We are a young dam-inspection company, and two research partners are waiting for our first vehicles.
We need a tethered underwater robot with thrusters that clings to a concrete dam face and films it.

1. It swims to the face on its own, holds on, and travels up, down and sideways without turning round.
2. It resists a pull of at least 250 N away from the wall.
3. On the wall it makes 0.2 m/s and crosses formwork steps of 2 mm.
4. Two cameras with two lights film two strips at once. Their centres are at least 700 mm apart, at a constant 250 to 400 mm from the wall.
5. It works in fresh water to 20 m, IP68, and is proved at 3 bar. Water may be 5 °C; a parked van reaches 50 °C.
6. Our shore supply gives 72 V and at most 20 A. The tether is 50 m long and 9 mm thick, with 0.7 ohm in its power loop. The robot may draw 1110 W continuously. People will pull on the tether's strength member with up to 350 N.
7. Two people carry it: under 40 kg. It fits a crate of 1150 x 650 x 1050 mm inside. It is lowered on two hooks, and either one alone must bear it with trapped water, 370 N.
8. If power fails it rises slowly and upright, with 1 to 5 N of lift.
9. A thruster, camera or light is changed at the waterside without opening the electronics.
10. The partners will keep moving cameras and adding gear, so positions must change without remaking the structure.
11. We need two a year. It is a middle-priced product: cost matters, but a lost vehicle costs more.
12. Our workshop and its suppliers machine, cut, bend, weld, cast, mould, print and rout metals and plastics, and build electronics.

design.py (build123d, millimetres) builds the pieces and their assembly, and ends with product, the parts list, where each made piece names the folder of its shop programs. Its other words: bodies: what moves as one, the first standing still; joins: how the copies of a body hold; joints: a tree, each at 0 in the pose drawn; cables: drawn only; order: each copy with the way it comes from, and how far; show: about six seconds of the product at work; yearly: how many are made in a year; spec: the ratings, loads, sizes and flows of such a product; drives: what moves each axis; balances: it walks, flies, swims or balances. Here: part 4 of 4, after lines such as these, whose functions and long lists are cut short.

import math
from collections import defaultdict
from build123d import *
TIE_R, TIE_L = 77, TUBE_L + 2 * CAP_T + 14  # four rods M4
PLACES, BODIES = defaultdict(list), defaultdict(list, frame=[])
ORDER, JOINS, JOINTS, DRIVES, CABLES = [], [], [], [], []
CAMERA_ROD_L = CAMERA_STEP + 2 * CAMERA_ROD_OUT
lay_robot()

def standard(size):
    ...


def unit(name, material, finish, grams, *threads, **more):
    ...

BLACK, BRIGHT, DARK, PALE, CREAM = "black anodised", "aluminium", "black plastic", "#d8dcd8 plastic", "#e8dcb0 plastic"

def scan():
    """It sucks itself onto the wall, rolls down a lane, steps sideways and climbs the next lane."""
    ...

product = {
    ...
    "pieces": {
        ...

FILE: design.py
        "Grip spacer": unit("aluminium round spacer M5 x 35, plain, outside 10", "aluminium", BRIGHT, 5.3),
        "Foot washer": unit("washer BS 4320 form C M5, 5.3 x 12.5 x 1, stainless A2", "stainless steel 304", "stainless steel", 0.8),
        "Float washer": unit("large washer ISO7093 M5, 15 x 1, stainless A2", "stainless steel 304", "stainless steel", 1.2),
        "Tie rod": standard(f"ROD M4x{TIE_L}"),
        "Camera rod": standard(f"ROD M3x{CAMERA_ROD_L}"),
        "Set screw": standard("ISO4026 M3x4"),
        "Tapping screw": standard("TAPPING 2.9x9.5"),
        **{name: standard(f"{norm} {name.split()[-1]}") for name in PLACES for kind, norm in
           (("Screw M", "ISO4762"), ("Countersunk M", "ISO10642"), ("Lock nut M", "ISO10511"), ("Washer M", "ISO7089")) if name.startswith(kind)},
    },
    "bodies": BODIES,
    "joins": JOINS,
    "joints": JOINTS,
    "drives": DRIVES,
    "balances": True,  # it swims, with about 2.5 N of spare lift in fresh water, leads included
    # 72 V, 20 A: from the isolated surface supply down 50 m of 2.5 mm2 cores (0.7 ohm) and through the tether's 25 A plug and bulkhead socket to
    #   the power board, with its surge clamp and capacitors, and the converter. At the surface a 25 A fuse, an insulation monitor and a contactor
    #   lie in the feed; the latching stop button opens the contactor, which cuts every drive. Eight motors at their rating take 15.4 A, at their
    #   peak 19.8 A, with 58 V at the converter.
    # 24 V, 50 A: from the converter through three blade fuses on the power board. 25 A each, by an XT60 and a pair of 2.5 mm2 leads, to the two
    #   driver boards (18 A rated, 22 A peak); 4 A, by two contacts of the service plug and a pair of 0.75 mm2, to the control board (1 A).
    #   That is 37 A rated and 45 A peak in all.
    # Motors, 4.5 A rated and 5.5 A peak, each on its own H-bridge, which limits it to the peak and shuts off on a short, by its own lead and 8 A
    #   plug: driver 1 has the right suction pair and the sway pair, driver 2 the left suction pair and the heave pair. A ribbon brings each driver
    #   its PWM, direction and sleep lines. With its seals a thruster takes 3.8 A in open water and 4.5 A on the wall. The motors have no brake and
    #   no encoder; the H-bridges report their currents, and after 2 s the controller holds each to its rating. At a ledge in the wall it eases the
    #   suction plates to 25 N each.
    # Control board: 24 V 0.35 A to each light through its own switch, a resistor that holds a short to 4.5 A and a resettable fuse of 0.5 A; 12 V
    #   0.13 A to each camera through one of 0.3 A; 3.3 V to the depth sensor, the attitude sensor and the leak probe; a diode and a
    #   capacitor carry the 3.3 V through 0.3 s without supply. CAN and two balanced video pairs go up the tether in a screen, which is the signal
    #   ground of the isolated receivers at the surface; 0.5 s without a message puts the H-bridges to sleep. Each kind of lead has its own number of
    #   poles on this board (light 2, leak 3, camera 4, depth 5, tether 7), so no 3.3 V sensor can be plugged into a 12 V or 24 V outlet.
    # The leads end in keyed plugs on the boards' sockets; of these only the three that are parted for service are drawn, and the tether is cut off
    #   over the robot
    "cables": CABLES,
    "order": ORDER,
    "show": scan(),
    "spec": {
        "grams": 34000,
        "volts": 72, "watts": 1110, "ip": 68,
        "loads": [
            *[{"on": f"Wheel-{k}", "newtons": 250, "way": [0, 1, 0]} for k in (1, 2)],
            {"on": "Suction plate-1", "newtons": 113, "way": [0, -1, 0]},
            {"on": "Tether eye-1", "newtons": 350, "way": [0, 0, 1]},
            *[{"on": f"Lifting eye-{k}", "newtons": 370, "way": [0, 0, 1]} for k in (1, 2)],  # each bears the whole robot, with its corner boxes full
            {"in": "Housing tube-1", "bar": 3},  # the water presses from outside, 20 m deep with half again in hand; the tube buckles at 9 bar
        ],
    },
}
